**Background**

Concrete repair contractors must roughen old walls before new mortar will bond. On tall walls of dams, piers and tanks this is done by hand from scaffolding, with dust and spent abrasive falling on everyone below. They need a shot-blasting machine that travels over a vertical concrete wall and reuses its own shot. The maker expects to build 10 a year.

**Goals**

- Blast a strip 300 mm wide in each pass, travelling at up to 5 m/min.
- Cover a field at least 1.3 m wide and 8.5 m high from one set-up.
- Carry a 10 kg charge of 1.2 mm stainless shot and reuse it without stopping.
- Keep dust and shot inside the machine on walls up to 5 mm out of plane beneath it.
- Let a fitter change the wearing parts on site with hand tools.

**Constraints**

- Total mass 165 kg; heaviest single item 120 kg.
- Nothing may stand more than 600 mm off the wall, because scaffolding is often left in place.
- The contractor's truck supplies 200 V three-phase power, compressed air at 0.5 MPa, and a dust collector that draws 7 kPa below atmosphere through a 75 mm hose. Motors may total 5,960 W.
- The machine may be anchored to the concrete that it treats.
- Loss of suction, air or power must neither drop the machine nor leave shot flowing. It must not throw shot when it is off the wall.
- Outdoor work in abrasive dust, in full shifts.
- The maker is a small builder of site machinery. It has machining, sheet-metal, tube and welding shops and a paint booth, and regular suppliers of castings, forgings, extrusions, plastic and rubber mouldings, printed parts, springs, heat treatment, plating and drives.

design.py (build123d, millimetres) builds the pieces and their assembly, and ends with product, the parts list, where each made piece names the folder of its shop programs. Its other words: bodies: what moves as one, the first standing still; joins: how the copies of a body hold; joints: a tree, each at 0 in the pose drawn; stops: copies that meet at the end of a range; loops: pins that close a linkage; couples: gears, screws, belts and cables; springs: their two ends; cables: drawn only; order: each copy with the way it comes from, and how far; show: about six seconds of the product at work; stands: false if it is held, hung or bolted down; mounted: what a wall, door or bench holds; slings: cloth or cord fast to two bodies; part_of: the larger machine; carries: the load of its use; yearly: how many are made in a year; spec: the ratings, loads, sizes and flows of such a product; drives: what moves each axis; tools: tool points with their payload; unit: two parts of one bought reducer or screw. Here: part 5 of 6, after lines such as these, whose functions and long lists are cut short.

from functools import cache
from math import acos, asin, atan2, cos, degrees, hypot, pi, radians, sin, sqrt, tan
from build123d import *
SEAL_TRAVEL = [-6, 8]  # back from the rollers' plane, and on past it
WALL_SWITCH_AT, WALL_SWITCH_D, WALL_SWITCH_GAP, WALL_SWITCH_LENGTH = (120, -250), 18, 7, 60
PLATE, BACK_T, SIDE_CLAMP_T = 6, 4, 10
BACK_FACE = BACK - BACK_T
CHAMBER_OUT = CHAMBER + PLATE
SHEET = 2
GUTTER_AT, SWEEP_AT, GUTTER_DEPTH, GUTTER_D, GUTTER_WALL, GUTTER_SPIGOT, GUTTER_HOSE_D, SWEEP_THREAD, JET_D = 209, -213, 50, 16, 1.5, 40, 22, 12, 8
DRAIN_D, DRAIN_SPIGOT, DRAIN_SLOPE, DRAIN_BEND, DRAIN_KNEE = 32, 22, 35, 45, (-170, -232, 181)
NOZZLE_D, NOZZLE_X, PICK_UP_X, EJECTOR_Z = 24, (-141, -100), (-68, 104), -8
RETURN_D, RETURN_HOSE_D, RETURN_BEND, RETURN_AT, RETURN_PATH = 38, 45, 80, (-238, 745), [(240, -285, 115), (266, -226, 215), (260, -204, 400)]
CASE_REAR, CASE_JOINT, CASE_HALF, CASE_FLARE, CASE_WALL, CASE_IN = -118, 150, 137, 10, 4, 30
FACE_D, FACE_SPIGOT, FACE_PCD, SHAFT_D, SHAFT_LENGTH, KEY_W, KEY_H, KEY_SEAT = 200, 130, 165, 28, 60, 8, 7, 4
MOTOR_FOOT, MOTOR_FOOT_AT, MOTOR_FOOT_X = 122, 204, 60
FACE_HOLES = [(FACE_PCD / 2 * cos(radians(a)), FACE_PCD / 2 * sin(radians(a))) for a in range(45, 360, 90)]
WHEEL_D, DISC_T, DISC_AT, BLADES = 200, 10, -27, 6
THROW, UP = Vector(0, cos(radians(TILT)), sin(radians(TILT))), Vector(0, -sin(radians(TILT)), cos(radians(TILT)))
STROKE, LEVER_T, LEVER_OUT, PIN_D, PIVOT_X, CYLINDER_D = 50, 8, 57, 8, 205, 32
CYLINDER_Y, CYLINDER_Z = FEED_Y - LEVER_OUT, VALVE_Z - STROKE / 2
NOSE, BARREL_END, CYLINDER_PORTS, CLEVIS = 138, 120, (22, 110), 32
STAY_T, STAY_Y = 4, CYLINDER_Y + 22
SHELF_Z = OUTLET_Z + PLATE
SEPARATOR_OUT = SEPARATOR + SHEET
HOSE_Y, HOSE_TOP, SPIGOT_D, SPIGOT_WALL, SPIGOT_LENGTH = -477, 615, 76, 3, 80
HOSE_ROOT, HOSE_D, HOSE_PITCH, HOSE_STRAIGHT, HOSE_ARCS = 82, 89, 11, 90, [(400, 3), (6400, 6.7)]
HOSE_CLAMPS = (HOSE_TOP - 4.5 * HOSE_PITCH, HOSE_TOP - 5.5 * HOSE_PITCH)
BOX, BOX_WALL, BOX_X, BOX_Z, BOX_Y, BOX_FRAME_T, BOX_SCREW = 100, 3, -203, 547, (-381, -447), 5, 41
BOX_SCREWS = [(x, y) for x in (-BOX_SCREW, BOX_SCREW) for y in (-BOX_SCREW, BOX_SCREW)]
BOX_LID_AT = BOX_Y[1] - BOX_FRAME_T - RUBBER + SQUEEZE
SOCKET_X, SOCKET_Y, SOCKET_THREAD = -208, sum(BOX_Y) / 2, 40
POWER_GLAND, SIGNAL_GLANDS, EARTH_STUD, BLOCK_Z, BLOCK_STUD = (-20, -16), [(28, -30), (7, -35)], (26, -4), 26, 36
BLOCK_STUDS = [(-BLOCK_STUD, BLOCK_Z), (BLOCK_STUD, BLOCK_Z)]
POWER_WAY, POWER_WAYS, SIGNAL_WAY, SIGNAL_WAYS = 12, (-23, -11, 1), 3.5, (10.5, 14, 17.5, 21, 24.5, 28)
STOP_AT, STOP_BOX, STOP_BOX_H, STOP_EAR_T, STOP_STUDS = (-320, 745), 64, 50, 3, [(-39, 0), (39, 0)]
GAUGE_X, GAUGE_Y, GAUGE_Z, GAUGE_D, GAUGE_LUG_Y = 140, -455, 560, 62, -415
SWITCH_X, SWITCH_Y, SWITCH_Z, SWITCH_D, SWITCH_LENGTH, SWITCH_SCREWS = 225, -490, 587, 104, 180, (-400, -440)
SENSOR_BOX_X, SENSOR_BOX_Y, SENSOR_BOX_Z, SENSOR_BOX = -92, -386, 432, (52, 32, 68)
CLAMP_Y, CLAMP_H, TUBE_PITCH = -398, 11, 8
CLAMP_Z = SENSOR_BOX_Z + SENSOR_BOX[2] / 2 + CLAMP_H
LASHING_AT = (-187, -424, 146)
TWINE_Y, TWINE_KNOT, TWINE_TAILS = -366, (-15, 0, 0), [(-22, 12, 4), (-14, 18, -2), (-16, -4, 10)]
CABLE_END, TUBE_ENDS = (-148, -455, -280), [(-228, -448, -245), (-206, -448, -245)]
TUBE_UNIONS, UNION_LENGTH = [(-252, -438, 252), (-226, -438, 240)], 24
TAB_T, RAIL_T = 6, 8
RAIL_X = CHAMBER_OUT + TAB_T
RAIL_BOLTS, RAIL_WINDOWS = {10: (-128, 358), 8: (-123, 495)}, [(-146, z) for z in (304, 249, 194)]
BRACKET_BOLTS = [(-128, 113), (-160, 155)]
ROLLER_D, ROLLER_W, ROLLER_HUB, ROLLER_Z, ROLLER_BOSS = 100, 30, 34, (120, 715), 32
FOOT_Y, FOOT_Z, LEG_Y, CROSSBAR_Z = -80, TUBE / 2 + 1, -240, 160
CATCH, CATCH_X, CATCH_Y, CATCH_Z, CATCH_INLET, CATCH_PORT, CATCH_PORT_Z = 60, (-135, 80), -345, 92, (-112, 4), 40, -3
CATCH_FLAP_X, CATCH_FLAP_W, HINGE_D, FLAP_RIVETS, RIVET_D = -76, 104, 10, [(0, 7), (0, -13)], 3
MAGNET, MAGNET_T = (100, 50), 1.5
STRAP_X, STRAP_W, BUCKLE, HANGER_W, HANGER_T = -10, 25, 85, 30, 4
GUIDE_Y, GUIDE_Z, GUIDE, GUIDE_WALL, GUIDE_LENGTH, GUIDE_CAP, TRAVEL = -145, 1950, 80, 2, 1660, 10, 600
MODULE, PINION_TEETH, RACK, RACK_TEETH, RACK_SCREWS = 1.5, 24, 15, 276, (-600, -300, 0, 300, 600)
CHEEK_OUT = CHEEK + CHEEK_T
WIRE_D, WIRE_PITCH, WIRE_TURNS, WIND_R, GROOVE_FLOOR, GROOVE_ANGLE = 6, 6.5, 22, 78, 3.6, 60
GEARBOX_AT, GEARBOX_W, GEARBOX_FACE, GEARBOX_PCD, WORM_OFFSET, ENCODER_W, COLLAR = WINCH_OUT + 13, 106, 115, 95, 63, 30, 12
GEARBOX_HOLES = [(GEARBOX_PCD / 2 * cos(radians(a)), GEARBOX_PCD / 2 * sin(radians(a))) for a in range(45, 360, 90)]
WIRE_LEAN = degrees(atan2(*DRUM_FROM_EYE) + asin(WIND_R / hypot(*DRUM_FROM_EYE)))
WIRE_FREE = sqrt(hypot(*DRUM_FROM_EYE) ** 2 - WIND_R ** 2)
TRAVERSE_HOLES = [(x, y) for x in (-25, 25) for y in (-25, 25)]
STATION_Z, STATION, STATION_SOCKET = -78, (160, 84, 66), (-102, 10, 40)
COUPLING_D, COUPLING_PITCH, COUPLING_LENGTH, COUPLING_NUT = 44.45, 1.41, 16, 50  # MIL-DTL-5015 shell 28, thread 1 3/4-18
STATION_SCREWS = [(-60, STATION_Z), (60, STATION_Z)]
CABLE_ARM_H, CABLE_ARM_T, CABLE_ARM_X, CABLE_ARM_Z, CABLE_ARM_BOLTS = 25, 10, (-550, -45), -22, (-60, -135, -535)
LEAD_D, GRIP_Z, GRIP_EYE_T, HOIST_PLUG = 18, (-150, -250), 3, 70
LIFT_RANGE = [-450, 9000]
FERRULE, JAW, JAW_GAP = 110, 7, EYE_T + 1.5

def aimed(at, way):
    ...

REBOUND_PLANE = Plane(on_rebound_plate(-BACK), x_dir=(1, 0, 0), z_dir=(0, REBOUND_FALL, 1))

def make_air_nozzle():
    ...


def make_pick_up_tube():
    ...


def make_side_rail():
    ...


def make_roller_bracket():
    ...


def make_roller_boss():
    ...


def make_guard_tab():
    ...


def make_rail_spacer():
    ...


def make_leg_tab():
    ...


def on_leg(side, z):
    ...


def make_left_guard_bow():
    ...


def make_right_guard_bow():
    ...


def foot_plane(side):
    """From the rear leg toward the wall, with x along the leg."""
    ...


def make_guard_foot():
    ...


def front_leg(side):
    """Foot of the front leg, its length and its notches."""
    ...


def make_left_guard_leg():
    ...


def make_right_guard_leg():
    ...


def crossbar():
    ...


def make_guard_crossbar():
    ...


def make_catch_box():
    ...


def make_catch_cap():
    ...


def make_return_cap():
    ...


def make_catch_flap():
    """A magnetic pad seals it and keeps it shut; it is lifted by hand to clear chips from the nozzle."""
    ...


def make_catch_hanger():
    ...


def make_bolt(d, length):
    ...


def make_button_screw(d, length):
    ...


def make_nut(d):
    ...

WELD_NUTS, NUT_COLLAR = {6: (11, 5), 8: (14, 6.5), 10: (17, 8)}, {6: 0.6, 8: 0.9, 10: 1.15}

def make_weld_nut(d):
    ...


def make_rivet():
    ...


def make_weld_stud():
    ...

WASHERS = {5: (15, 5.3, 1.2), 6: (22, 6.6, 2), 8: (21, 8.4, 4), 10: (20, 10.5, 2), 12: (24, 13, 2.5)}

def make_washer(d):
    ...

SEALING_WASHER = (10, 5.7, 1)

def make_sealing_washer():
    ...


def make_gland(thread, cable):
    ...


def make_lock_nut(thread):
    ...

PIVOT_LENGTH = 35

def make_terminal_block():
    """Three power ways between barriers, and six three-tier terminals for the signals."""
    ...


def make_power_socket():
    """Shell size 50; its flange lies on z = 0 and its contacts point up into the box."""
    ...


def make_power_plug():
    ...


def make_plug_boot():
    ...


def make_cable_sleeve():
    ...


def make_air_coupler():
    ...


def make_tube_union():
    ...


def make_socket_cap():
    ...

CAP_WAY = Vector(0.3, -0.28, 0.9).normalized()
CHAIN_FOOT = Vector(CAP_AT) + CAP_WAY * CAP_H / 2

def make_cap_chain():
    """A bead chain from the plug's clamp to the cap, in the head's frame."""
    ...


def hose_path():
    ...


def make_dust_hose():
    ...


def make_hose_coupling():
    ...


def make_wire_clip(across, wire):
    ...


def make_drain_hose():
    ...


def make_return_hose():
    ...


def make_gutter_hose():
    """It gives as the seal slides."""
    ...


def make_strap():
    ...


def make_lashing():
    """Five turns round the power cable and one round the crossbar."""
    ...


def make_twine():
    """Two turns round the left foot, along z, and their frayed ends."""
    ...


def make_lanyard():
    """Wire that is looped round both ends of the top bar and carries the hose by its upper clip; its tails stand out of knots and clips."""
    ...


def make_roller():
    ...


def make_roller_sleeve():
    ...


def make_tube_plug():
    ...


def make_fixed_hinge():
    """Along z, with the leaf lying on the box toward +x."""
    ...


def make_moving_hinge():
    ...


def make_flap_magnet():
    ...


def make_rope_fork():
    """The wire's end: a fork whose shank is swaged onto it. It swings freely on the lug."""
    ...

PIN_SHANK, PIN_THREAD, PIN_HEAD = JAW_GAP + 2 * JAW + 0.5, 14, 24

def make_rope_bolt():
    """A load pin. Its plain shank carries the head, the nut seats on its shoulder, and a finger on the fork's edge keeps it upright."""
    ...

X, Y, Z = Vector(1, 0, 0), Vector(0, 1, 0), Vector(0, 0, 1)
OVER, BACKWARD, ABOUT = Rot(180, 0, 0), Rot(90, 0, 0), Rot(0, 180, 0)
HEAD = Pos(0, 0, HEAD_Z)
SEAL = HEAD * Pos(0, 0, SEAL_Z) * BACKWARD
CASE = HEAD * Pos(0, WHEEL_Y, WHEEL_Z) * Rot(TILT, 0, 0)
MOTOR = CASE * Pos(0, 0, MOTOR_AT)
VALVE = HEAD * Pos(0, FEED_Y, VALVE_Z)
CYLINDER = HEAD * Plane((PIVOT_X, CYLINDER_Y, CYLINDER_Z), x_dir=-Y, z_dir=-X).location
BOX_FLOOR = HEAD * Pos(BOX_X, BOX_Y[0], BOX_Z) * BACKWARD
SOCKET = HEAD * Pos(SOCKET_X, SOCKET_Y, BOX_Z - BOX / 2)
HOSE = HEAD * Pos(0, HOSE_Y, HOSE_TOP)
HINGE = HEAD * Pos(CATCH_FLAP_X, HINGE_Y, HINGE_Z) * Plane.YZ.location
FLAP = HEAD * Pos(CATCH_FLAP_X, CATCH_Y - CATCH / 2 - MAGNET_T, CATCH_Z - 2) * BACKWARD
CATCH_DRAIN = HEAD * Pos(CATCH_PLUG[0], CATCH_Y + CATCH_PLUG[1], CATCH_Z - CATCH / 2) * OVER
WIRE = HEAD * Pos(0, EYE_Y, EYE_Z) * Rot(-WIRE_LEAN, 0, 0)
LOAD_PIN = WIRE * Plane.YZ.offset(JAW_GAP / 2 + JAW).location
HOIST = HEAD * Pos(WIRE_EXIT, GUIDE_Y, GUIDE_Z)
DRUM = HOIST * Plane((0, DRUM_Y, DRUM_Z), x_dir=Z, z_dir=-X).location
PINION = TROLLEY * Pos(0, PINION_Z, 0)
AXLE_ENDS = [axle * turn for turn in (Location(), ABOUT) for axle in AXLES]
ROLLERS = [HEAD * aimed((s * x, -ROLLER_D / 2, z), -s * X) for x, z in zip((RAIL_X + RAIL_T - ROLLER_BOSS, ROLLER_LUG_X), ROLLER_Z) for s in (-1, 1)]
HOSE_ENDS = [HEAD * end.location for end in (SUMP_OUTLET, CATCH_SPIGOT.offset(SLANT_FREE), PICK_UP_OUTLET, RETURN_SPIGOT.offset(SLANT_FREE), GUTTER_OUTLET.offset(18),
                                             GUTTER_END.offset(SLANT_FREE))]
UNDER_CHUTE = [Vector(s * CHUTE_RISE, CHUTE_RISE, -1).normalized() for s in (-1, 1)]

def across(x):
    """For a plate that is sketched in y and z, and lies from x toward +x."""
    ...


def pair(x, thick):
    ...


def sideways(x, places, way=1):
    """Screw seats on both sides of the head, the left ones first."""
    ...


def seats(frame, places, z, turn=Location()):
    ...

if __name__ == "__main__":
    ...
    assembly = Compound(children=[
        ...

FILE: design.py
        *[at * make_sealing_washer() for at in seats(BOX_FLOOR, BOX_SCREWS, BOX_Y[0] - BOX_LID_AT + SHEET)],  # Sealing washer
        *[at * make_button_screw(5, 12) for at in seats(BOX_FLOOR, BOX_SCREWS, BOX_Y[0] - BOX_LID_AT + SHEET + SEALING_WASHER[2])],  # Box screw
        BOX_FLOOR * Pos(0, BLOCK_Z, 0) * make_terminal_block(),  # Terminal block-1
        *[at * make_weld_stud() for at in seats(BOX_FLOOR, BLOCK_STUDS, 0, OVER)],  # Block stud
        *[at * make_nut(5) for at in seats(BOX_FLOOR, BLOCK_STUDS, 6)],  # Block nut
        BOX_FLOOR * Pos(*EARTH_STUD, 0) * OVER * make_weld_stud(),  # Earth stud-1
        BOX_FLOOR * Pos(*EARTH_STUD, 0) * make_washer(5),  # Earth washer-1
        BOX_FLOOR * Pos(*EARTH_STUD, WASHERS[5][2]) * make_nut(5),  # Earth nut-1
        BOX_FLOOR * Pos(*POWER_GLAND, -BOX_WALL) * OVER * make_gland(25, 18),  # Power gland-1
        BOX_FLOOR * Pos(*POWER_GLAND, 0) * make_lock_nut(25),  # Gland nut-1
        *[at * make_gland(12, 6) for at in seats(BOX_FLOOR, SIGNAL_GLANDS, -BOX_WALL, OVER)],  # Signal gland
        *[at * make_lock_nut(12) for at in seats(BOX_FLOOR, SIGNAL_GLANDS, 0)],  # Small lock nut
        SOCKET * make_power_socket(),  # Power socket-1
        SOCKET * Pos(0, 0, BOX_WALL) * make_lock_nut(SOCKET_THREAD),  # Socket nut-1
        SOCKET * make_power_plug(),  # Power plug-1
        SOCKET * Pos(0, 0, -118) * make_plug_boot(),  # Plug boot-1
        SOCKET * Pos(0, 0, -189) * make_cable_sleeve(),  # Cable sleeve-1
        *[HEAD * Pos(end) * make_air_coupler() for end in TUBE_ENDS],  # Air coupler
        *[HEAD * Pos(top) * Pos(0, 0, -UNION_LENGTH / 2) * make_tube_union() for top in TUBE_UNIONS],  # Tube union
        HEAD * make_cap_chain(),  # Cap chain-1
        HEAD * aimed(CHAIN_FOOT, CAP_WAY) * make_socket_cap(),  # Socket cap-1
        HEAD * Pos(LASHING_AT) * make_lashing(),  # Lashing-1
        HEAD * Pos(on_leg(-1, FOOT_Z).X, TWINE_Y, FOOT_Z) * Rot(-90, 0, 0) * make_twine(),  # Twine-1

        *[at * make_side_rail() for at in pair(RAIL_X, RAIL_T)],  # Side rail
        *[at * make_rail_spacer() for at in pair(CHAMBER_OUT, TAB_T)],  # Rail spacer
        *[at * make_washer(10) for at in sideways(RAIL_X + RAIL_T, [RAIL_BOLTS[10]])],  # Rail washer
        *[at * make_bolt(10, 30) for at in sideways(RAIL_X + RAIL_T + WASHERS[10][2], [RAIL_BOLTS[10]])],  # Rail bolt
        *[at * make_button_screw(8, 30) for at in sideways(RAIL_X + RAIL_T, [RAIL_BOLTS[8]])],  # Rail screw
        *[at * make_roller_bracket() for at in pair(RAIL_X + RAIL_T, PLATE)],  # Roller bracket
        *[at * make_washer(10) for at in sideways(RAIL_X + RAIL_T + PLATE, BRACKET_BOLTS)],  # Bracket washer
        *[at * make_bolt(10, 30) for at in sideways(RAIL_X + RAIL_T + PLATE + WASHERS[10][2], BRACKET_BOLTS[:1])],  # Bracket bolt
        *[at * make_bolt(10, 35) for at in sideways(RAIL_X + RAIL_T + PLATE + WASHERS[10][2], BRACKET_BOLTS[1:])],  # Leg bolt
        *[at * make_nut(10) for at in sideways(RAIL_X, BRACKET_BOLTS[:1], -1)],  # Bracket nut
        *[at * make_nut(10) for at in sideways(CHAMBER_OUT, BRACKET_BOLTS[1:], -1)],  # Leg nut
        *[at * Pos(0, 0, -ROLLER_BOSS) * make_roller_boss() for at in ROLLERS[:2]],  # Roller boss
        *[at * make_roller() for at in ROLLERS],  # Roller
        *[at * make_roller_sleeve() for at in ROLLERS],  # Roller sleeve
        *[at * Pos(0, 0, ROLLER_HUB) * make_washer(10) for at in ROLLERS[:2]],  # Roller washer
        *[at * Pos(0, 0, ROLLER_HUB + WASHERS[10][2]) * make_bolt(10, 50) for at in ROLLERS[:2]],  # Roller bolt
        *[at * Pos(0, 0, ROLLER_HUB) * make_button_screw(10, 45) for at in ROLLERS[2:]],  # Roller screw
        HEAD * make_left_guard_bow(),  # Left guard bow-1
        HEAD * make_right_guard_bow(),  # Right guard bow-1
        *[HEAD * foot_plane(s).location * make_guard_foot() for s in (-1, 1)],  # Guard foot
        HEAD * front_leg(-1)[0].location * make_left_guard_leg(),  # Left guard leg-1
        HEAD * front_leg(1)[0].location * make_right_guard_leg(),  # Right guard leg-1
        HEAD * crossbar()[0].location * make_guard_crossbar(),  # Guard crossbar-1
        *[at * make_guard_tab() for at in pair(CHAMBER_OUT, TAB_T)],  # Guard tab
        *[at * make_leg_tab() for at in pair(CHAMBER_OUT, TAB_T)],  # Leg tab
        *[HEAD * aimed((on_leg(s, FOOT_Z).X, FOOT_Y, FOOT_Z), Y) * make_tube_plug() for s in (-1, 1)],  # Tube plug

        HEAD * Pos(0, CATCH_Y, CATCH_Z) * make_catch_box(),  # Catch box-1
        across(CATCH_X[0]) * Pos(CATCH_Y, CATCH_Z) * make_catch_cap(),  # Catch cap-1
        across(CATCH_X[1] - SHEET) * Pos(CATCH_Y, CATCH_Z) * make_return_cap(),  # Return cap-1
        across(NOZZLE_X[0]) * Pos(CATCH_Y, CATCH_Z + EJECTOR_Z) * make_air_nozzle(),  # Air nozzle-1
        across(PICK_UP_X[0]) * Pos(CATCH_Y, CATCH_Z + EJECTOR_Z) * make_pick_up_tube(),  # Pick up tube-1
        CATCH_DRAIN * make_weld_nut(8),  # Drain nut-1
        CATCH_DRAIN * Pos(0, 0, WELD_NUTS[8][1]) * make_bolt(8, 10),  # Drain plug-1
        *[HEAD * Pos(x, 0, 0) * make_catch_hanger() for x in (-MOTOR_FOOT_X, MOTOR_FOOT_X)],  # Catch hanger
        *[MOTOR * Pos(x, -MOTOR_FOOT - HANGER_T, -MOTOR_FOOT_AT) * BACKWARD * make_bolt(8, 16) for x in (-MOTOR_FOOT_X, MOTOR_FOOT_X)],  # Hanger bolt
        FLAP * make_catch_flap(),  # Catch flap-1
        FLAP * Pos(0, 0, -MAGNET_T) * make_flap_magnet(),  # Flap magnet-1
        *[at * make_rivet() for at in seats(FLAP, FLAP_RIVETS, SHEET)],  # Flap rivet
        HINGE * make_fixed_hinge(),  # Hinge leaf-1
        HINGE * make_moving_hinge(),  # Hinge wing-1
        HEAD * make_drain_hose(),  # Drain hose-1
        HEAD * make_return_hose(),  # Return hose-1
        HEAD * make_gutter_hose(),  # Gutter hose-1
        HEAD * Pos(STRAP_X, 0, 0) * make_strap(),  # Strap-1
        HOSE * make_dust_hose(),  # Dust hose-1
        HOSE * aimed(hose_path() @ 1, hose_path() % 1) * make_hose_coupling(),  # Hose coupling-1
        *[HEAD * Pos(0, HOSE_Y, z) * Rot(0, 0, 20) * make_wire_clip(HOSE_D - 1.4, 4) for z in HOSE_CLAMPS],  # Hose clamp
        *[end * Pos(0, 0, 12) * Rot(0, 0, turn) * make_wire_clip(DRAIN_D + 8.6, 3) for end, turn in zip(HOSE_ENDS[:2], (0, 180))],  # Drain clamp
        *[end * Pos(0, 0, 12) * Rot(0, 0, 90) * make_wire_clip(RETURN_HOSE_D + 2, 3) for end in HOSE_ENDS[2:4]],  # Return clamp
        *[end * Pos(0, 0, 14) * make_wire_clip(GUTTER_HOSE_D + 1.2, 2) for end in HOSE_ENDS[4:]],  # Gutter clamp
        HEAD * make_lanyard(),  # Lanyard-1
        WIRE * make_rope_fork(),  # Rope fork-1
        LOAD_PIN * make_rope_bolt(),  # Rope bolt-1
        LOAD_PIN * Pos(0, 0, -PIN_SHANK) * OVER * make_nut(10),  # Rope nut-1
    ])

# The product

WHITE, YELLOW, BLACK, GREY, ZINC, DARK = "#e9e7e1 paint", "#f0b400 paint", "black rubber", "#414245 paint", "zinc steel", "blackened steel"
STEEL, WEAR, HOSE_GREY = "mild steel S235", "wear steel 450 HB", "#3b3f47 rubber"


def made(material, finish, *names):
    return {name: {"folder": name.lower().replace(" ", "_"), "material": material, "finish": finish} for name in names}


def standard(size, *names, **more):
    return {name: {"bought": size, **more} for name in names}


def unit(size, finish, material, grams, *threads):
    return {"bought": size, "finish": finish, "material": material, "grams": grams, **({"threads": list(threads)} if threads else {})}


def thread(d, pitch, start, way, length, male=False):
    return {"male": male, "d": d, "pitch": pitch, "from": list(start), "to": list(Vector(start) + Vector(way) * length)}


def weld_nut(d, pitch, grams):
    return unit(f"hexagon weld nut DIN 929, {d}", WHITE, "steel", grams, thread(d, pitch, (0, 0, -NUT_COLLAR[d]), Z, WELD_NUTS[d][1] + NUT_COLLAR[d]))


def copies(name, *numbers):
    return [f"{name}-{n}" for n in numbers]


def first(count, name):
    return copies(name, *range(1, count + 1))


def one(*names):
    return [f"{name}-1" for name in names]


def joined(how, copy, *others):
    return [[copy, other, how] for other in others]


def put(names, way=None, travel=60, **more):
    step = {"put": [names] if isinstance(names, str) else names, **more}
    return {**step, "from": list(way), "travel": travel} if way is not None else step


def group(name, *steps):
    return {"group": name, "steps": list(steps)}


def both(name, travel=60, each=1, way=1):
    """The left copies, then the right ones, each from its own side."""
    return [put(copies(name, *range(k * each + 1, (k + 1) * each + 1)), way * s * X, travel) for k, s in enumerate((-1, 1))]


def point(place):
    return list(place.position)


def along(body, frame, points, start, end):
    """A cable's points on one body; between its ends it heads from each point's last neighbour to its next."""
    points = [(frame * Pos(p)).position for p in points]
    ways = [Vector(start), *[(b - a).normalized() + (c - b).normalized() for a, b, c in zip(points, points[1:], points[2:])], Vector(end)]
    return [[body, list(p), list(w.normalized())] for p, w in zip(points, ways)]


def air_tube(k, port, finish):
    """From the cylinder to its union, and the black tail from there to the coupler."""
    top = Vector(TUBE_UNIONS[k])
    foot = top - Z * UNION_LENGTH
    run = [(PIVOT_X - port - 62, -416 - k * 8, 490), (-40, -412 - k * 8, 486), *[(SENSOR_BOX_X + x, CLAMP_Y - k * TUBE_PITCH, CLAMP_Z) for x in (16, 0, -16)],
           (-165, -366 - k * 8, 440 + k * 10), (-226 + k * 7, -384 - k * 8, 360), top + Vector(0, 8, 38), top]
    return [cable(6, finish, along("cylinder", HEAD, [(PIVOT_X - port - d, CYLINDER_Y, CYLINDER_Z + 25) for d in (8, 18)], -X, -X), along("head", HEAD, run, -X, -Z)),
            on_head(6, "black plastic", [foot, (-226 + k * 10, -450, 160), (-222 + k * 9, -448, -50), TUBE_ENDS[k]], -Z, -Z)]


def cable(d, finish, *runs):
    return {"d": d, "finish": finish, "through": sum(runs, [])}


def on_head(d, finish, points, start, end):
    return cable(d, finish, along("head", HEAD, points, start, end))


def on_trolley(d, points, start, end):
    return cable(d, BLACK, along("trolley", HOIST, points, start, end))


def through_gland(k, run, start, way):
    """A signal cable's run to its gland in the junction box, and its cores from there to the terminal block."""
    mouth, end = [(BOX_X + SIGNAL_GLANDS[k][0], y, BOX_Z + SIGNAL_GLANDS[k][1]) for y in (BOX_Y[0] + 28, BOX_Y[0] - 8)]
    return [cable(6, BLACK, along("head", HEAD, [*run, mouth], start, -Y), along("head", HEAD, [end], -Y, -Y)),
            on_head(5, "grey plastic", [end, (BOX_X + way - 2, BLOCK_FRONT - 22, BOX_Z - 14), (BOX_X + way, BLOCK_FRONT - 7, BLOCK_FOOT)], -Y, Z)]


WHEEL_MOTOR = "inverter-duty induction motor 5.5 kW 200 V two-pole, to 6,000 rpm, FT165 face, with thermal protector"
WINCH = "helical-worm gearbox 63, 140:1, with 0.4 kW 200 V brake motor and thermal protector"
TRAVERSE = "worm gearbox 60:1 with 60 W 200 V brake motor, thermal protector and multi-turn absolute encoder"
RACK_SET = "rack and pinion set, module 1.5"
AIR_CYLINDER = "air cylinder 25 x 50, single acting, extended by a spring of 60 to 110 N, with clevis, stroke collar, quick-exhaust elbow and two reed switches"
PLUG = "metal plug, shell 50, 4 x 40 A and 18 signal contacts, with boot, chain and cap"
VACUUM_GAUGE = "vacuum gauge 60, 0 to -25 kPa, G1/4"
VACUUM_SWITCH = "vacuum switch 24 V, two channels, dust-tight"
EMERGENCY_STOP = "emergency stop in a dust-tight box, two channels"
DUST_HOSE = "antistatic suction hose 75 with coupling"
ENCODER = "hollow-shaft multi-turn absolute encoder 58, 24 V"
CAM_LIMIT = "geared cam limit switch 50:1, two cams with two positive-opening contacts each, 24 V"
ROLLER = "polyurethane roller 100 x 30 with sealed bearings"
OUTWARD = [X, Z, -X, -Z]
WELDED_HOOD = [*first(2, "Frame side"), *first(2, "Frame end"), *first(2, "Chamber side"), *first(2, "Roller lug"), *first(2, "Roller cap"), *one("Chamber roof", "Throat floor", "Sump", "Gutter inlet")]
RIMS = [*first(3, "Rim strip"), "Gutter strip-1"]
BRUSHED = dict(zip([*first(2, "Side shield"), *first(2, "Chute panel"), "Rebound plate-1"], [copies("Brush stud", k, k + 1) for k in range(1, 10, 2)]))
BRUSHES = list(zip([*first(2, "Side brush"), *first(2, "Chute brush"), "Top brush-1"], [-X, X, *UNDER_CHUTE, REBOUND_PLANE.z_dir]))
SKIRTS = ["Skirt-1", "End skirt-1", "Left skirt-1", "End skirt-2"]
WINCH_PLATES = one("Left winch plate", "Right winch plate")
PINNED = {segment: f"Seal pin-{k}" for k, segment in enumerate((*copies("Long segment", 4, 3), *copies("End segment", 7, 8)), 1)}
HOPPER = [*one("Hopper front", "Hopper rear"), *first(2, "Hopper side")]
SIDE_WALLS = one("Separator left", "Separator right")
BOWS, LEGS = one("Left guard bow", "Right guard bow"), one("Left guard leg", "Right guard leg")
RIM_PARTS = [copies("Hook", 1, 2), copies("Fork", 1, 2), copies("Hook", 3, 4), copies("Fork", 3, 4)]
STUDDED = {f"{name}-{2 * k + n}": copies("Segment stud", *[6 * k + stud for stud in studs]) for k in range(4)
           for name, n, studs in (("End segment", 1, [1]), ("Long segment", 1, [2, 3]), ("Long segment", 2, [4, 5]), ("End segment", 2, [6]))}
FLARES = [Vector(s * cos(radians(CASE_FLARE)), 0, 0) - THROW * sin(radians(CASE_FLARE)) for s in (-1, 1)]
WIRE_RATIO, WIRE_CLEAR = pi * WIND_R / 180, WIRE_FREE - 60
DOWN_WIRE = Vector(0, -sin(radians(WIRE_LEAN)), -cos(radians(WIRE_LEAN)))
STOP_X_MID, CORES = SEPARATOR_OUT + STOP_BOX_H / 2, list(zip(POWER_WAYS, ("red plastic", "white plastic", "black plastic")))
SWITCH_END = SWITCH_Y + SWITCH_LENGTH + 4
BLOCK_FRONT, BLOCK_FOOT = BOX_Y[0] - 10, BOX_Z + BLOCK_Z - 12
STATION_END, STATION_TOP, PLUG_END = STATION[0] / 2, STATION_Z + STATION[1] / 2, Vector(STATION_SOCKET[0] - HOIST_PLUG, -CHEEK_OUT - STATION_SOCKET[2], STATION_Z + STATION_SOCKET[1])
GRIP_AXIS = [(CABLE_ARM_BOLTS[-1] + LEAD_D / 2 + 1.2, -CHEEK_OUT - CABLE_ARM_T - GRIP_EYE_T / 2, CABLE_ARM_Z + z) for z in (*GRIP_Z, GRIP_Z[1] - 400)]
CAM_SIDE = (Z - Y).normalized()

pieces = {
    **made(STEEL, WHITE, "Back plate", "Frame side", "Frame end", "Chamber side", "Chamber roof", "Chamber crook", "Throat floor", "Throat flange", "Duct flange", "Lifting lug",
           "Roller lug", "Roller cap", "Gutter strip", "Gutter ejector", "Gutter spigot", "Gutter inlet", "Side shroud", "Air shutter", "Slant spigot", "Return spigot", "Return cap", "Air nozzle", "Pick up tube", "Seal pin",
           "Sump", "Sump cap", "Sump floor", "Drain spigot", "Rim strip", "Corner tie", "Hook", "Fork", "Long segment", "End segment", "Casing floor", "Casing wall", "Casing top",
           "Casing stud", "Spout flange", "Feed spout", "Spout collar", "Sensor post", "Separator flange", "Separator left", "Separator right", "Separator back",
           "Separator roof", "Hopper front", "Hopper rear", "Hopper side", "Dust funnel", "Hose spigot", "Baffle", "Inlet ledge", "Sieve ledge", "Outlet plate", "Shelf stay",
           "Gauge lug", "Top bar", "Bar extension", "Box bracket", "Lid flange", "Lid hump", "Lid end", "Deflector", "Box arm", "Box shell", "Box back", "Box frame", "Box lid",
           "Side rail", "Rail spacer", "Roller bracket", "Roller boss", "Catch box", "Catch cap", "Catch hanger", "Catch flap", "Guide", "Guide cap", "End stop"),
    **made(STEEL, YELLOW, "Left guard bow", "Right guard bow", "Guard foot", "Left guard leg", "Right guard leg", "Guard crossbar", "Guard tab", "Leg tab"),
    **made(STEEL, ZINC, "Side clamp", "End clamp", "Lip bar", "Valve lever", "Stay shim", "Torque arm", "Stop plate"),
    **made(STEEL, DARK, "Valve body", "Shield lug", "Chute panel"),
    **made(STEEL, GREY, "Drum barrel", "Drum flange"),
    **made("structural steel S355", GREY, "Drum shaft"),
    **made("structural steel S355", WHITE, "Wall bracket"),
    **made(WEAR, DARK, "Hood liner", "Roof liner", "Side shield", "Rebound plate", "Face liner", "Rear liner", "Side liner", "Wheel disc"),
    **made(WEAR, WHITE, "Casing cover"),
    **made("tool steel O1", DARK, "Blade"),
    **made("case-hardening steel 16MnCr5", DARK, "Feed rotor", "Control cage"),
    **made("steel C45", DARK, "Wheel hub"),
    **made("steel C45", ZINC, "Trolley wheel", "Trolley axle"),
    **made("free-cutting steel 11SMnPb30", ZINC, "Keeper", "Axle sleeve"),
    **made("stainless steel 304", "stainless steel", "Valve spindle", "Butterfly", "Sieve", "Sieve handle"),
    **made("spring steel", ZINC, "Seal spring"),
    **made("phosphor bronze", "bronze", "Valve bush"),
    **made("aluminium 6061-T6", "black anodised aluminium", "Motor spacer", "Left winch plate", "Right winch plate"),
    **made("aluminium 5052-H32", WHITE, "Rear cheek", "Front cheek"),
    **made("aluminium 6063-T6", "aluminium", "Cable arm"),
    **made("rubber NR", BLACK, "Skirt", "Left skirt", "End skirt", "Lip", "Corner boot", "Apron", "Chute lining", "Butterfly seal"),
    **made("foam", BLACK, "Spout seal"),
    **made("rubber EPDM", BLACK, "Duct gasket", "Lid gasket", "Box gasket"),
    # Every screw that has no nylon-insert nut is set with medium thread locker, but for the lid's and the cage's, which are undone in use.
    **standard("ISO4017 M5x8", "Roof liner bolt"), **standard("ISO4017 M5x10", "Separator liner bolt", "Top liner bolt", "Stop plate bolt"),
    **standard("ISO4017 M5x12", "Lid bolt", "Floor liner bolt"), **standard("ISO4017 M6x10", "Hood liner screw", finish=WHITE),
    **standard("ISO4017 M6x10", "Cover bolt"), **standard("ISO4017 M6x12", "Seal bolt"), **standard("ISO4017 M6x16", "Stay bolt"), **standard("ISO4017 M6x20", "Arm bolt"), **standard("ISO4017 M6x50", "End clamp bolt"),
    **standard("ISO4017 M8x10", "Drain plug"), **standard("ISO4017 M8x12", "Liner bolt"), **standard("ISO4017 M8x16", "Hanger bolt", "Cam switch bolt"), **standard("ISO4017 M8x20", "Axle bolt"),
    **standard("ISO4017 M8x25", "Throat bolt", "Winch bolt"), **standard("ISO4017 M8x25", "Lip bolt", finish=DARK), **standard("ISO4017 M8x30", "Keeper bolt"),
    **standard("ISO4017 M10x16", "Guide bolt"), **standard("ISO4017 M10x25", "Duct bolt", finish=WHITE),
    **standard("ISO4017 M10x30", "Rail bolt", "Bracket bolt", "Torque bolt"), **standard("ISO4017 M10x35", "Leg bolt"), **standard("ISO4017 M10x50", "Roller bolt"),
    **standard("ISO4017 M10x50", "Side clamp bolt", finish=DARK),
    **standard("ISO4017 M12x80", "Anchor bolt", hosted=True),  # they go into threaded anchors that are bonded into the concrete
    **standard("ISO4762 M4x10", "Encoder screw"), **standard("ISO4762 M4x20", "Limit screw"), **standard("ISO4762 M4x40", "Sensor box screw"),
    **standard("ISO4762 M5x10", "Rack screw"), **standard("ISO4762 M5x12", "Lever screw"), **standard("ISO4762 M5x20", "Flow sensor screw"), **standard("ISO4762 M6x16", "Cage screw"),
    **standard("ISO4762 M6x45", "Valve screw"), **standard("ISO4762 M10x30", "Wheel screw"), **standard("ISO4026 M5x8", "Set screw"),
    **standard("ISO7380 M4x8", "Butterfly screw"), **standard("ISO7380 M5x12", "Box screw", finish="stainless steel"), **standard("ISO7380 M5x16", "Station screw", "Traverse screw"),
    **standard("ISO7380 M6x20", "Switch screw"), **standard("ISO7380 M6x25", "Cable arm screw"),
    **standard("ISO7380 M8x30", "Rail screw"), **standard("ISO7380 M8x20", "Housing screw"),
    **standard("ISO7380 M10x45", "Roller screw"), **standard("DIN315 M5", "Shutter nut"), **standard("ISO7089 M12", "Anchor washer"),
    **standard("ISO10642 M6x16", "Hub screw"), **standard("ISO10642 M6x20", "Blade screw"), **standard("ISO10642 M10x60", "Motor screw"),
    **standard("ISO7040 M5", "Segment nut", "Block nut", "Earth nut", "Stop box nut", "Shield nut", "Brush nut"),
    **standard("ISO7040 M6", "Arm nut", "Pivot nut", "Cable arm nut"), **standard("ISO7040 M8", "Lip nut"),
    **standard("ISO7040 M10", "Bracket nut", "Leg nut", "Rope nut"), **standard("ISO7089 M10", "Rail washer", "Bracket washer", "Roller washer"),
    **standard("RIVET 3x3.5", "Flap rivet", finish=DARK),
    **standard("ISO2338 5x12", "Rotor dowel"), **standard("DIN6799 6", "Pin clip"),
    **standard("BEARING 6202", "Wheel inner ring", "Wheel outer ring"), **standard("BEARING 6005", "Drum inner ring", "Drum outer ring"),
    **dict.fromkeys(("Segment stud", "Block stud", "Earth stud", "Shutter stud", "Stop box stud", "Shield stud", "Brush stud"),
                    unit("weld stud ISO 13918, 5 x 16", "steel", "steel", 2.4, thread(5, 0.8, (0, 0, -16), Z, 16, True))),
    "Frame nut": weld_nut(6, 1, 2.9),
    **dict.fromkeys(("Throat nut", "Rail screw nut", "Drain nut"), weld_nut(8, 1.25, 6)),
    **dict.fromkeys(("Duct nut", "Rail bolt nut"), weld_nut(10, 1.5, 10)),
    "Skirt sleeve": unit("compression limiter 5.3 x 8 x 2.5", ZINC, "steel", 0.6),
    "Side brush": unit("strip brush with flat back 16 x 4, nylon bristles 35, cut to 208", "black plastic", "PA6", 30),
    "Chute brush": unit("strip brush with flat back 16 x 4, nylon bristles 40, cut to 175", "black plastic", "PA6", 28),
    "Top brush": unit("strip brush with angled back, nylon bristles 30, cut to 308", "black plastic", "PA6", 52),
    "Sealing washer": unit("bonded sealing washer 5.7 x 10 x 1", ZINC, "steel", 0.3),
    "Flap magnet": unit("magnetic rubber sheet 100 x 50 x 1.5, punched for its rivets", "black plastic", "PVC", 27),
    **dict.fromkeys(("Axle washer", "Throat washer"), unit("heavy washer DIN 7349, 8", ZINC, "steel", 9)),
    **dict.fromkeys(("Seal washer", "Stay washer"), unit("large washer DIN 440, 6", ZINC, "steel", 5.4)),
    **dict.fromkeys(("Lever washer", "Face liner washer"), unit("large washer ISO 7093, 5", ZINC, "steel", 1.5)),
    "Earth washer": unit("earth terminal washer, 5", "brass", "brass", 1.5),
    "Wheel key": unit("parallel key DIN 6885 8 x 7 x 45", "steel", "steel", 19),
    "Drum key": unit("parallel key DIN 6885 8 x 7 x 50", "steel", "steel", 21),
    "Clevis pin": unit("clevis pin 8 x 16, grooved", ZINC, "steel", 13),
    "Pivot screw": unit("shoulder screw ISO 7379 8 x 35", DARK, "steel", 21, thread(6, 1, (0, 0, -PIVOT_LENGTH), -Z, 11, True)),
    "Wheel motor": unit(WHEEL_MOTOR, GREY, "aluminium", 29000, *[thread(10, 1.5, (x, y, 0), -Z, 20) for x, y in FACE_HOLES],
        *[thread(8, 1.25, (x, -MOTOR_FOOT, -MOTOR_FOOT_AT), Y, 18) for x in (-MOTOR_FOOT_X, MOTOR_FOOT_X)]),
    "Wheel motor rotor": unit(WHEEL_MOTOR, "steel", "steel", 9000, thread(10, 1.5, (0, 0, SHAFT_LENGTH), -Z, 24)),
    "Winch motor": unit(WINCH, "#56697a paint", "aluminium", 13200, *[thread(8, 1.25, (x, y, z), way, 16) for z, way in ((0, Z), (GEARBOX_W, -Z)) for x, y in GEARBOX_HOLES]),
    "Torque bush": unit("bonded torque-arm bush 10 x 24 x 15, in steel sleeves", DARK, "steel", 22),
    "Winch output": unit(WINCH, "steel", "steel", 680, thread(5, 0.8, (0, 20, GEARBOX_W + COLLAR / 2), -Y, 7.5)),
    "Traverse motor": unit(TRAVERSE, "#56697a paint", "aluminium", 2250, *[thread(5, 0.8, (x, y, 0), Z, 12) for x, y in TRAVERSE_HOLES]),
    "Traverse shaft": unit(TRAVERSE, "steel", "steel", 100),
    "Rack": unit(RACK_SET, DARK, "steel", 2030, *[thread(5, 0.8, (x, 0, 0), Z, 9) for x in RACK_SCREWS]),
    "Pinion": unit(RACK_SET, DARK, "steel", 145, thread(5, 0.8, (0, 13, RACK / 2 + 7), -Y, 7)),
    "Encoder": unit(ENCODER, "black plastic", "aluminium", 200),
    "Encoder hub": unit(ENCODER, "stainless steel", "stainless steel", 90, thread(5, 0.8, (0, 14, ENCODER_W + COLLAR / 2), -Y, 8)),
    "Cam switch": unit(CAM_LIMIT, "yellow plastic", "PBT-GF30", 330),
    "Cam switch hub": unit(CAM_LIMIT, "stainless steel", "stainless steel", 30),
    "Hoist plug": unit("screw-lock plug, shell 28, insert 28-21, 37 x 13 A 500 V, screened", "nickel", "aluminium", 190, thread(COUPLING_D, COUPLING_PITCH, (0, 0, 0), -Z, COUPLING_LENGTH)),
    "Cable grip": unit("mesh support grip for 18 cable, with eye", "stainless steel", "stainless steel", 35),
    "Wall switch": unit("inductive safety switch 18 x 60, 24 V, range 10, two outputs", "nickel", "brass", 60, thread(WALL_SWITCH_D, 1, (0, 0, 8), Z, WALL_SWITCH_LENGTH - 18, True)),
    "Switch nut": unit("lock nut 18 x 1", "nickel", "brass", 8, thread(WALL_SWITCH_D, 1, (0, 0, 0), Z, 5)),
    "Sweep nozzle": unit("elbow air nozzle 8, thread 12 x 1.5", "brass", "brass", 22, thread(SWEEP_THREAD, 1.5, (0, 0, 0), -Z, 11, True)),
    "Hoist station": unit("terminal box with 37-pole socket for 200 V and signals, shell 28", "light grey plastic", "PC", 650, thread(COUPLING_D, COUPLING_PITCH, STATION_SOCKET, X, COUPLING_LENGTH + 2, True),
        *[thread(5, 0.8, (x, z - STATION_Z, 0), Z, 12) for x, z in STATION_SCREWS]),
    "Stop box": unit(EMERGENCY_STOP, "yellow plastic", "PC", 140),
    "Stop button": unit(EMERGENCY_STOP, "red plastic", "PC", 50),
    "Limit switch": unit("photoelectric limit switch 24 V, range set up to 500 mm", "yellow plastic", "PBT-GF30", 30),
    "Wire coil": unit("wire rope 6, 6 x 19, 11.7 m, with swaged stop", ZINC, "steel", 1620),
    "Rope fork": unit("swaged fork terminal for 6 wire rope", "stainless steel", "stainless steel", 210),
    "Rope bolt": unit("load pin 12, 5 kN rated, 24 V, two channels, with shoulder and threaded end", "stainless steel", "stainless steel", 95, thread(10, 1.5, (0, 0, -PIN_SHANK), -Z, PIN_THREAD, True)),
    "Air cylinder": unit(AIR_CYLINDER, "#9a9c98 paint", "aluminium", 260),
    "Piston rod": unit(AIR_CYLINDER, "stainless steel", "stainless steel", 130),
    "Stroke collar": unit(AIR_CYLINDER, DARK, "steel", 26),
    "Flow sensor": unit("capacitive shot flow sensor 24 V with a ceramic nose, in a rubber jacket", "black plastic", "PBT-GF30", 150),
    "Sensor box": unit("passive sensor distribution box, 6 ways with two signals each, 24 V", "#e9e7e1 plastic", "PBT-GF30", 130),
    "Gauge": unit(VACUUM_GAUGE, "stainless steel", "stainless steel", 120, thread(13.2, 1.337, (0, 0, GAUGE_Y - GAUGE_LUG_Y + STAY_T), -Z, 14, True)),
    "Gauge dial": unit(VACUUM_GAUGE, "white paint", "aluminium", 9),
    "Gauge needle": unit(VACUUM_GAUGE, "black paint", "aluminium", 0.2),
    "Gauge union": unit("push-in union G1/4 to 6", "brass", "brass", 22, thread(13.2, 1.337, (0, 0, 0), Z, 11)),
    "Vacuum union": unit("push-in bulkhead union 6", "brass", "brass", 20, thread(12, 1.5, (0, 0, 0), -Z, 9, True)),
    "Vacuum switch": unit(VACUUM_SWITCH, "#dedbd2 plastic", "PC", 900, *[thread(6, 1, (0, SHELF_Z - SWITCH_Z, SWITCH_Y - y), Y, 16) for y in SWITCH_SCREWS]),
    "Switch cap": unit(VACUUM_SWITCH, "#4f9a55 plastic", "PC", 60),
    "Terminal block": unit("terminal block, 3 x 40 A and six three-tier signal terminals, 600 V", "black plastic", "PBT-GF30 V0", 80),
    "Power gland": unit("cable gland, thread 25 x 1.5", "black plastic", "PA6", 20, thread(25, 1.5, (0, 0, 0), -Z, 9, True)),
    "Signal gland": unit("cable gland, thread 12 x 1.5", "black plastic", "PA6", 5, thread(12, 1.5, (0, 0, 0), -Z, 9, True)),
    "Gland nut": unit("lock nut 25 x 1.5", "brass", "brass", 12, thread(25, 1.5, (0, 0, 0), Z, 5)),
    **dict.fromkeys(("Small lock nut", "Sweep nut"), unit("lock nut 12 x 1.5", "brass", "brass", 6, thread(12, 1.5, (0, 0, 0), Z, 5))),
    "Socket nut": unit("lock nut 40 x 1.5", "brass", "brass", 20, thread(SOCKET_THREAD, 1.5, (0, 0, 0), Z, 5)),
    "Power socket": unit("metal panel socket, shell 50, 4 x 40 A and 18 signal contacts", "nickel", "brass", 220, thread(SOCKET_THREAD, 1.5, (0, 0, 0), Z, 12, True),
        thread(54, 1.5, (0, 0, -24), Z, 16, True)),
    "Power plug": unit(PLUG, "nickel", "brass", 520, thread(54, 1.5, (0, 0, -10), -Z, 14)),
    "Plug boot": unit(PLUG, BLACK, "rubber", 25),
    "Cable sleeve": unit(PLUG, "#c23a44 rubber", "rubber", 4),
    "Cap chain": unit(PLUG, "nickel", "brass", 14),
    "Socket cap": unit(PLUG, "nickel", "aluminium", 90),
    "Tube clamp": unit("self-adhesive twin clamp for 6 tube", "black plastic", "PA6", 3),
    "Cable tie": unit("cable tie 3 x 150", "black plastic", "PA6", 0.5),
    "Air coupler": unit("quick-release air nipple for 6 tube", "brass", "brass", 18),
    "Tube union": unit("push-in straight union 6", "black plastic", "PBT-GF30", 5),
    "Lashing": unit("cord 7", "#b9ad9c fabric", "fabric", 18),
    "Twine": unit("twine 4", "#b9ad9c fabric", "fabric", 2),
    "Lanyard": unit("wire rope 3 with two clips", ZINC, "steel", 50),
    "Strap": unit("webbing strap 25 with cam buckle", "#26272a fabric", "fabric", 90),
    "Dust hose": unit(DUST_HOSE, HOSE_GREY, "rubber", 1100),
    "Hose coupling": unit(DUST_HOSE, "aluminium", "aluminium", 220),
    "Hose clamp": unit("wire hose clip 90", "stainless steel", "stainless steel", 35),
    "Drain clamp": unit("wire hose clip 40", "stainless steel", "stainless steel", 12),
    "Return clamp": unit("wire hose clip 45", "stainless steel", "stainless steel", 13),
    "Gutter clamp": unit("wire hose clip 22", "stainless steel", "stainless steel", 2.6),
    "Gutter hose": unit("antistatic polyurethane abrasive hose 16 with steel wire helix, smooth bore, least inside bend radius 30", "#1c1c1e rubber", "TPU", 55),
    "Return hose": unit("antistatic polyurethane abrasive hose 38 with steel wire helix, smooth bore, least inside bend radius 55", "#1c1c1e rubber", "TPU", 490),
    "Drain hose": unit("ribbed suction hose 32", "#1c1c1e rubber", "rubber", 160),
    "Roller": unit(ROLLER, "grey plastic", "TPU", 230),
    "Roller sleeve": unit(ROLLER, ZINC, "steel", 45),
    "Tube plug": unit("soft tube plug 22", "#f0b400 rubber", "rubber", 5),
    "Hinge leaf": unit("weld-on hinge 72", WHITE, "steel", 40),
    "Hinge wing": unit("weld-on hinge 72", WHITE, "steel", 28),
}

bodies = {
    "guide": [*one("Guide", "Rack"), *first(2, "Guide cap"), *first(2, "Wall bracket"), *first(4, "Guide bolt"), *first(4, "Anchor bolt"), *first(4, "Anchor washer"),
              *first(5, "Rack screw"), *first(2, "End stop")],
    "trolley": [*one("Rear cheek", "Front cheek", "Traverse motor", "Winch motor", "Torque arm", "Torque bush", "Torque bolt", "Keeper", "Encoder", "Hoist station"), *WINCH_PLATES,
                *first(2, "Trolley axle"), *first(4, "Wheel inner ring"), *first(4, "Axle sleeve"), *first(4, "Axle washer"), *first(4, "Axle bolt"), *first(2, "Keeper bolt"),
                *first(8, "Winch bolt"), *first(4, "Traverse screw"), *first(2, "Drum outer ring"), *first(4, "Housing screw"), *first(2, "Encoder screw"), *first(2, "Station screw"),
                *first(3, "Limit switch"), *first(6, "Limit screw"), *one("Cam switch", "Hoist plug", "Cable arm", "Cable grip"), *first(2, "Cam switch bolt"),
                *first(3, "Cable arm screw"), *first(3, "Cable arm nut")],
    **{f"trolley wheel {k}": [f"Trolley wheel-{k}", f"Wheel outer ring-{k}"] for k in range(1, 5)},
    "pinion": one("Traverse shaft", "Pinion", "Set screw"),
    "drum": [*one("Drum shaft", "Drum barrel", "Drum key", "Wire coil", "Winch output", "Encoder hub", "Cam switch hub", "Stop plate"), *copies("Set screw", 2, 3), *first(2, "Drum flange"),
             *first(2, "Drum inner ring"), *first(2, "Stop plate bolt")],
    "blast wheel": [*one("Wheel motor rotor", "Wheel key", "Wheel hub", "Wheel disc", "Rotor dowel", "Feed rotor", "Wheel screw"), *first(4, "Hub screw"), *first(BLADES, "Blade"),
        *first(2 * BLADES, "Blade screw")],
    "seal": [*[copy for name in ("Corner tie", "Hook", "Fork", "Lip", "Lip bar", "Corner boot", "Seal pin", "Seal washer", "Seal bolt") for copy in first(4, name)],
             *RIMS, *one("Gutter ejector", "Gutter spigot", "Sweep nozzle", "Sweep nut"),
             *STUDDED, *first(24, "Segment stud"), *first(24, "Skirt sleeve"), *first(24, "Segment nut"), *first(12, "Lip bolt"), *first(12, "Lip nut")],
    "butterfly": [*one("Valve spindle", "Butterfly", "Butterfly seal", "Valve lever", "Lever washer", "Lever screw"), *first(2, "Butterfly screw")],
    "cylinder": ["Air cylinder-1", *first(2, "Cable tie")],
    "rod": one("Piston rod", "Stroke collar", "Clevis pin", "Pin clip"),
    **{f"roller {k}": [f"Roller-{k}"] for k in range(1, 5)},
    "flap": [*one("Catch flap", "Hinge wing", "Flap magnet"), *first(2, "Flap rivet")],
}

joins = [
    # MIG and TIG welds
    *joined("weld", "Guide-1", *first(2, "Guide cap"), *first(2, "End stop")),
    *[join for flange in first(2, "Drum flange") for join in joined("weld", flange, "Drum shaft-1", "Drum barrel-1")],
    *joined("weld", "Back plate-1", *WELDED_HOOD),
    *[join for k in (1, 2) for join in joined("weld", f"Frame side-{k}", f"Roller lug-{k}", *first(2, "Frame end"))],
    *[join for side in first(2, "Chamber side") for join in joined("weld", side, *one("Chamber roof", "Chamber crook", "Throat floor", "Throat flange", "Duct flange"))],
    *joined("weld", "Throat flange-1", "Chamber crook-1", "Throat floor-1"), *joined("weld", "Duct flange-1", "Chamber crook-1", "Chamber roof-1"),
    *joined("weld", "Lifting lug-1", "Chamber roof-1", "Duct flange-1"),
    *joined("weld", "Sump-1", "Sump cap-1", "Sump floor-1"), ["Sump floor-1", "Drain spigot-1", "weld"], *joined("weld", "Gutter ejector-1", "Gutter strip-1", "Gutter spigot-1"),
    ["Chute panel-1", "Chute panel-2", "weld"], ["Chamber side-1", "Side shroud-1", "weld"], ["Separator right-1", "Return spigot-1", "weld"], ["Sieve-1", "Sieve handle-1", "weld"],
    *[join for k in (1, 2) for join in joined("weld", f"Side shield-{k}", f"Chute panel-{k}", "Rebound plate-1", *copies("Shield lug", 2 * k - 1, 2 * k))],
    *[[segment, pin, "weld"] for segment, pin in PINNED.items()],
    *[join for strip, parts in zip(RIMS, RIM_PARTS) for join in joined("weld", strip, *parts)],
    *[join for k in range(1, 5) for join in joined("weld", f"Corner tie-{k}", RIMS[k - 1], RIMS[k % 4])],
    *joined("weld", "Casing wall-1", "Casing floor-1", "Casing top-1", *first(2, "Casing stud")), *joined("weld", "Throat flange-2", "Casing floor-1", "Casing top-1", "Casing wall-1"),
    *joined("weld", "Feed spout-1", "Spout flange-1", "Spout collar-1"), ["Casing cover-1", "Sensor post-1", "weld"],
    *joined("weld", "Separator flange-1", *SIDE_WALLS, "Separator roof-1", "Inlet ledge-1"),
    # Every seam of hood and separator is welded airtight, also where two sheets meet across a root gap and are not listed here
    *joined("weld", "Top bar-1", "Separator back-1", "Separator roof-1"), ["Baffle-1", "Hopper rear-1", "weld"],
    *[join for wall in SIDE_WALLS for join in joined("weld", wall, *one("Separator back", "Separator roof", "Baffle", "Top bar"))],
    *[join for wall, side in zip(SIDE_WALLS, HOPPER[2:]) for join in joined("weld", side, wall, *HOPPER[:2])],
    *[[f"Hopper side-{k}", f"Sieve ledge-{k}", "weld"] for k in (1, 2)],
    *joined("weld", "Outlet plate-1", *HOPPER, "Shelf stay-1", "Gauge lug-1"),
    *joined("weld", "Dust funnel-1", *one("Separator back", "Hose spigot", "Hopper rear")), ["Separator left-1", "Box bracket-1", "weld"], ["Top bar-1", "Bar extension-1", "weld"],
    *joined("weld", "Lid hump-1", "Lid flange-1", "Deflector-1", *first(2, "Lid end")), *joined("weld", "Lid flange-1", *first(2, "Lid end")),
    *joined("weld", "Box shell-1", *one("Box arm", "Box back", "Box frame")),
    *[[f"Roller bracket-{k}", f"Roller boss-{k}", "weld"] for k in (1, 2)],
    *[join for k, (bow, leg) in enumerate(zip(BOWS, LEGS), 1) for join in joined("weld", bow, leg, f"Guard foot-{k}", "Guard crossbar-1", f"Guard tab-{k}") + joined("weld", leg,
        f"Guard foot-{k}", f"Leg tab-{k}")],
    *joined("weld", "Catch box-1", *one("Catch cap", "Return cap", "Slant spigot", "Hinge leaf"), *first(2, "Catch hanger")), ["Catch flap-1", "Hinge wing-1", "weld"],
    ["Catch cap-1", "Air nozzle-1", "weld"], ["Return cap-1", "Pick up tube-1", "weld"],
    # Weld nuts and weld studs
    *joined("weld", "Back plate-1", *first(6, "Frame nut")), *joined("weld", "Throat flange-1", *first(4, "Throat nut")), *joined("weld", "Duct flange-1", *first(4, "Duct nut")),
    *[join for k in (1, 2) for join in joined("weld", f"Chamber side-{k}", f"Rail bolt nut-{k}", f"Rail screw nut-{k}")],
    *joined("weld", "Box back-1", *first(2, "Block stud"), "Earth stud-1"), *joined("weld", "Separator right-1", *first(2, "Stop box stud")),
    *joined("weld", "Back plate-1", "Shutter stud-1", *first(4, "Shield stud")), ["Catch box-1", "Drain nut-1", "weld"],
    *[join for plate, studs in (STUDDED | BRUSHED).items() for join in joined("weld", plate, *studs)],
    *[join for k in range(1, 5) for join in ([f"Trolley wheel-{k}", f"Wheel outer ring-{k}", "press"], [f"Trolley axle-{2 - k % 2}", f"Wheel inner ring-{k}", "press"])],
    *[join for k in (1, 2) for join in ([WINCH_PLATES[k - 1], f"Drum outer ring-{k}", "press"], ["Drum shaft-1", f"Drum inner ring-{k}", "press"],
        ["Valve body-1", f"Valve bush-{k}", "press"], [f"Guard foot-{k}", f"Tube plug-{k}", "press"])],
    ["Wheel hub-1", "Rotor dowel-1", "press"], ["Torque arm-1", "Torque bush-1", "press"], ["Clevis pin-1", "Pin clip-1", "snap"],
    *[[f"Chute panel-{k}", f"Chute lining-{k}", "glue"] for k in (1, 2)],
    *[join for k in range(1, 5) for join in joined("glue", f"Lip-{k}", f"Lip-{k % 4 + 1}", f"Corner tie-{k}")],
    *[[SKIRTS[k - 1], strip, "glue"] for k, strip in enumerate(SKIRTS)],
    ["Casing cover-1", "Apron-1", "glue"], ["Valve body-1", "Spout seal-1", "glue"], ["Sensor box-1", "Tube clamp-1", "glue"],
    *[[f"Corner boot-{k}", f"End segment-{2 * k}", "glue"] for k in range(1, 5)],
    *joined("rests", "Sieve-1", *first(2, "Sieve ledge")),
    *joined("clamp", "Dust hose-1", *first(2, "Hose clamp"), "Hose spigot-1"), *joined("clamp", "Drain hose-1", *first(2, "Drain clamp"), *one("Drain spigot", "Slant spigot")),
    *joined("clamp", "Return hose-1", *first(2, "Return clamp"), "Pick up tube-1", "Return spigot-1"), *joined("clamp", "Gutter hose-1", *first(2, "Gutter clamp"), "Gutter inlet-1"),
    *joined("tie", "Guard crossbar-1", "Strap-1", "Lashing-1"), ["Top bar-1", "Lanyard-1", "tie"], ["Guard foot-1", "Twine-1", "tie"],
    *joined("tie", "Air cylinder-1", *first(2, "Cable tie")),
    ["Drum barrel-1", "Wire coil-1", "linked"], *joined("linked", "Rope bolt-1", "Rope fork-1", "Lifting lug-1"),
]

joints = [
    {"name": "traverse", "type": "slide", "on": "guide", "moves": "trolley", "at": point(HOIST), "axis": list(X), "range": [-TRAVEL, TRAVEL]},
    {"name": "lift", "type": "cord", "on": "trolley", "moves": "head", "at": point(WIRE * Pos(0, 0, WIRE_CLEAR)), "axis": list(-Z), "range": LIFT_RANGE},
    {"name": "seal", "type": "slide", "on": "head", "moves": "seal", "at": point(SEAL * Pos(0, 0, BACK_FACE)), "axis": list(Y), "range": SEAL_TRAVEL, "holds_by": "load"},  # the wall pushes it back
    {"name": "blast wheel", "type": "hinge", "on": "head", "moves": "blast wheel", "at": point(CASE), "axis": list(UP)},
    {"name": "shot valve", "type": "hinge", "on": "head", "moves": "butterfly", "at": point(VALVE), "axis": list(-Y), "range": [0, 90]},
    {"name": "cylinder swing", "type": "hinge", "on": "head", "moves": "cylinder", "at": point(CYLINDER), "axis": list(-Y), "range": [-0.5, 3.5]},
    {"name": "valve stroke", "type": "slide", "on": "cylinder", "moves": "rod", "at": point(CYLINDER * Pos(0, 0, BARREL_END)), "axis": list(X), "range": [0, STROKE]},
    {"name": "drum", "type": "hinge", "on": "trolley", "moves": "drum", "at": point(DRUM), "axis": list(-X)},
    {"name": "pinion", "type": "hinge", "on": "trolley", "moves": "pinion", "at": point(PINION), "axis": list(Y)},
    *[{"name": f"trolley wheel {k}", "type": "hinge", "on": "trolley", "moves": f"trolley wheel {k}", "at": point(end * Pos(0, 0, 31)), "axis": list(Y)}
        for k, end in enumerate(AXLE_ENDS, 1)],
    *[{"name": f"roller {k}", "type": "hinge", "on": "head", "moves": f"roller {k}", "at": point(at * Pos(0, 0, ROLLER_HUB / 2)), "axis": list(X)} for k, at in enumerate(ROLLERS, 1)],
    {"name": "flap", "type": "hinge", "on": "head", "moves": "flap", "at": point(HINGE), "axis": list(-X), "range": [0, 90], "holds_by": "hand"},  # shut, its magnet holds it
]

# Supply. The panel on the truck holds the earth-leakage breaker, a fuse for each circuit, three inverters, the controller, the safety controller, the 24 V supply and the solenoid valve.
# 200 V three-phase, 21 A, to 90 Hz: wheel inverter > 23 mm cable (4 x 5.5 mm2 and 18 x 0.3, each group in its own screen) > plug and socket > terminal block >
# 18 mm screened cable (4 x 5.5 mm2 and 2 x 0.75) > wheel motor. The earth cores and screens meet on the box's earth stud; each of the three motors has its own earth core.
# 200 V three-phase, 2.3 A and 0.5 A: lift and traverse inverters > 18 mm lead (11 x 0.75 mm2 and 25 x 0.2, each group in its own screen) > cable grip on the trolley's arm >
# plug of the hoist station > 11 mm cable (4 x 1.5 mm2 and 4 x 0.5) > winch motor; 8 mm cable (4 x 0.75 mm2 and 4 x 0.3) > traverse motor.
# In each of the two, one thin pair feeds the brake and the other reads the thermal protector. Each brake has two contactors in series in the panel.
# The plug's contacts: 1 to 3 and 4 to 6 the two motors, 7 to 10 their brakes, 11 earth, 12 free, 13 and 14 24 V and 0 V, 15 to 18 the thermal protectors,
# 19 to 26 the cam switch, 27 to 29 the three limit switches, 30 to 37 clock and data of the two encoders. The screens end on its shell, which is earthed.
# 24 V, 0.5 A, on seventeen of the terminal block's eighteen signal ways. There is no bus: every signal has its own core to the panel.
# - Stop box > its own 6 mm cable (8 cores) > lower signal gland: four ways for the stop's two channels, and two for the two channels of the load pin, whose lead passes through the box.
# - Passive sensor box > 6 mm cable (9 cores) > upper signal gland: two ways each for the vacuum switch and the wall switch, one each for the flow sensor and the two reed switches.
# - Two ways for the wheel motor's thermal protector, and two for 24 V and 0 V.
# 24 V, 0.3 A: controller > hoist station > drum encoder, traverse encoder, cam switch, two traverse limits and the top limit. The encoders are absolute, so neither axis is homed.
# They set the working limits, the lower one with four turns left on the drum. Beyond them lie the final limits: the three switches, and the cam switch,
# whose lower cam opens with three turns left and whose upper one backs up the top limit.
# Three emergency stops lie in series in both channels of the safety controller: on the panel's door, on the operator's pendant at the foot of the wall, and on the head.
# A stop, a final limit, or the load pin (above 2,500 N, a snag going up; under 400 N, slack wire going down) vents the solenoid valve, closes both spring brakes,
# and opens both safe-torque-off inputs of the lift and traverse inverters at once, and those of the wheel's inverter once it has braked the wheel, within 2 s.
# Wheel and valve are enabled only while the vacuum switch and the wall switch are both made, whether the valve is open or shut; the loss of either stops them likewise.
# 24 V, 0.3 A: controller > damper of the dust collector. It lets the suction off only when the wheel stands.
# The cycle: the suction stays on for a whole strip, down and up again, so it never has to take hold low on the wall; if it is lost there, the head is hoisted to the top.
# Strips are changed only at lift 500, with the drum standing. There the wire's 100 N holds the lips on the wall and the seal's springs hold the rollers off it,
# and the wire pulls 2.5 degrees askew at most. As the head then rises, it slides plumb under the drum; at the top the wire presses the rollers on, and the damper opens.
# Air, 0.5 MPa: solenoid valve > blue tube > quick-exhaust elbow > cylinder opens the valve. Without air or power its spring shuts it in 0.3 s. The black tube lets the spring's room breathe clean air.
cables = [
    cable(WIRE_D, ZINC, along("trolley", WIRE, [(0, 0, WIRE_FREE), (0, 0, WIRE_CLEAR)], DOWN_WIRE, DOWN_WIRE), along("head", WIRE, [(0, 0, FERRULE)], DOWN_WIRE, DOWN_WIRE)),
    on_head(23, "#2b2a28 rubber", [(SOCKET_X, SOCKET_Y, 358), (SOCKET_X, SOCKET_Y, 305), (-187, -424, 183), (-187, -424, 137), (-174, -444, 30), (-174, -448, -50),
        (-154, -454, -145), CABLE_END], -Z, -Z),
    on_head(18, "#22242a rubber", [(-223, -389, 531), (-223, -354, 531), (-240, -296, 468), (-258, -298, 340), (-284, -282, 232), (-286, -205, 158), (-252, -150, 190),
        (-243, -200, 250), (-236, -272, 280), (-182, -332, 250), (-127, -290, 198), (-124, -238, 192), (-124, -210, 192)], Y, Y),
    *air_tube(0, CYLINDER_PORTS[1], "#1f3f86 plastic"), *air_tube(1, CYLINDER_PORTS[0], "black plastic"),
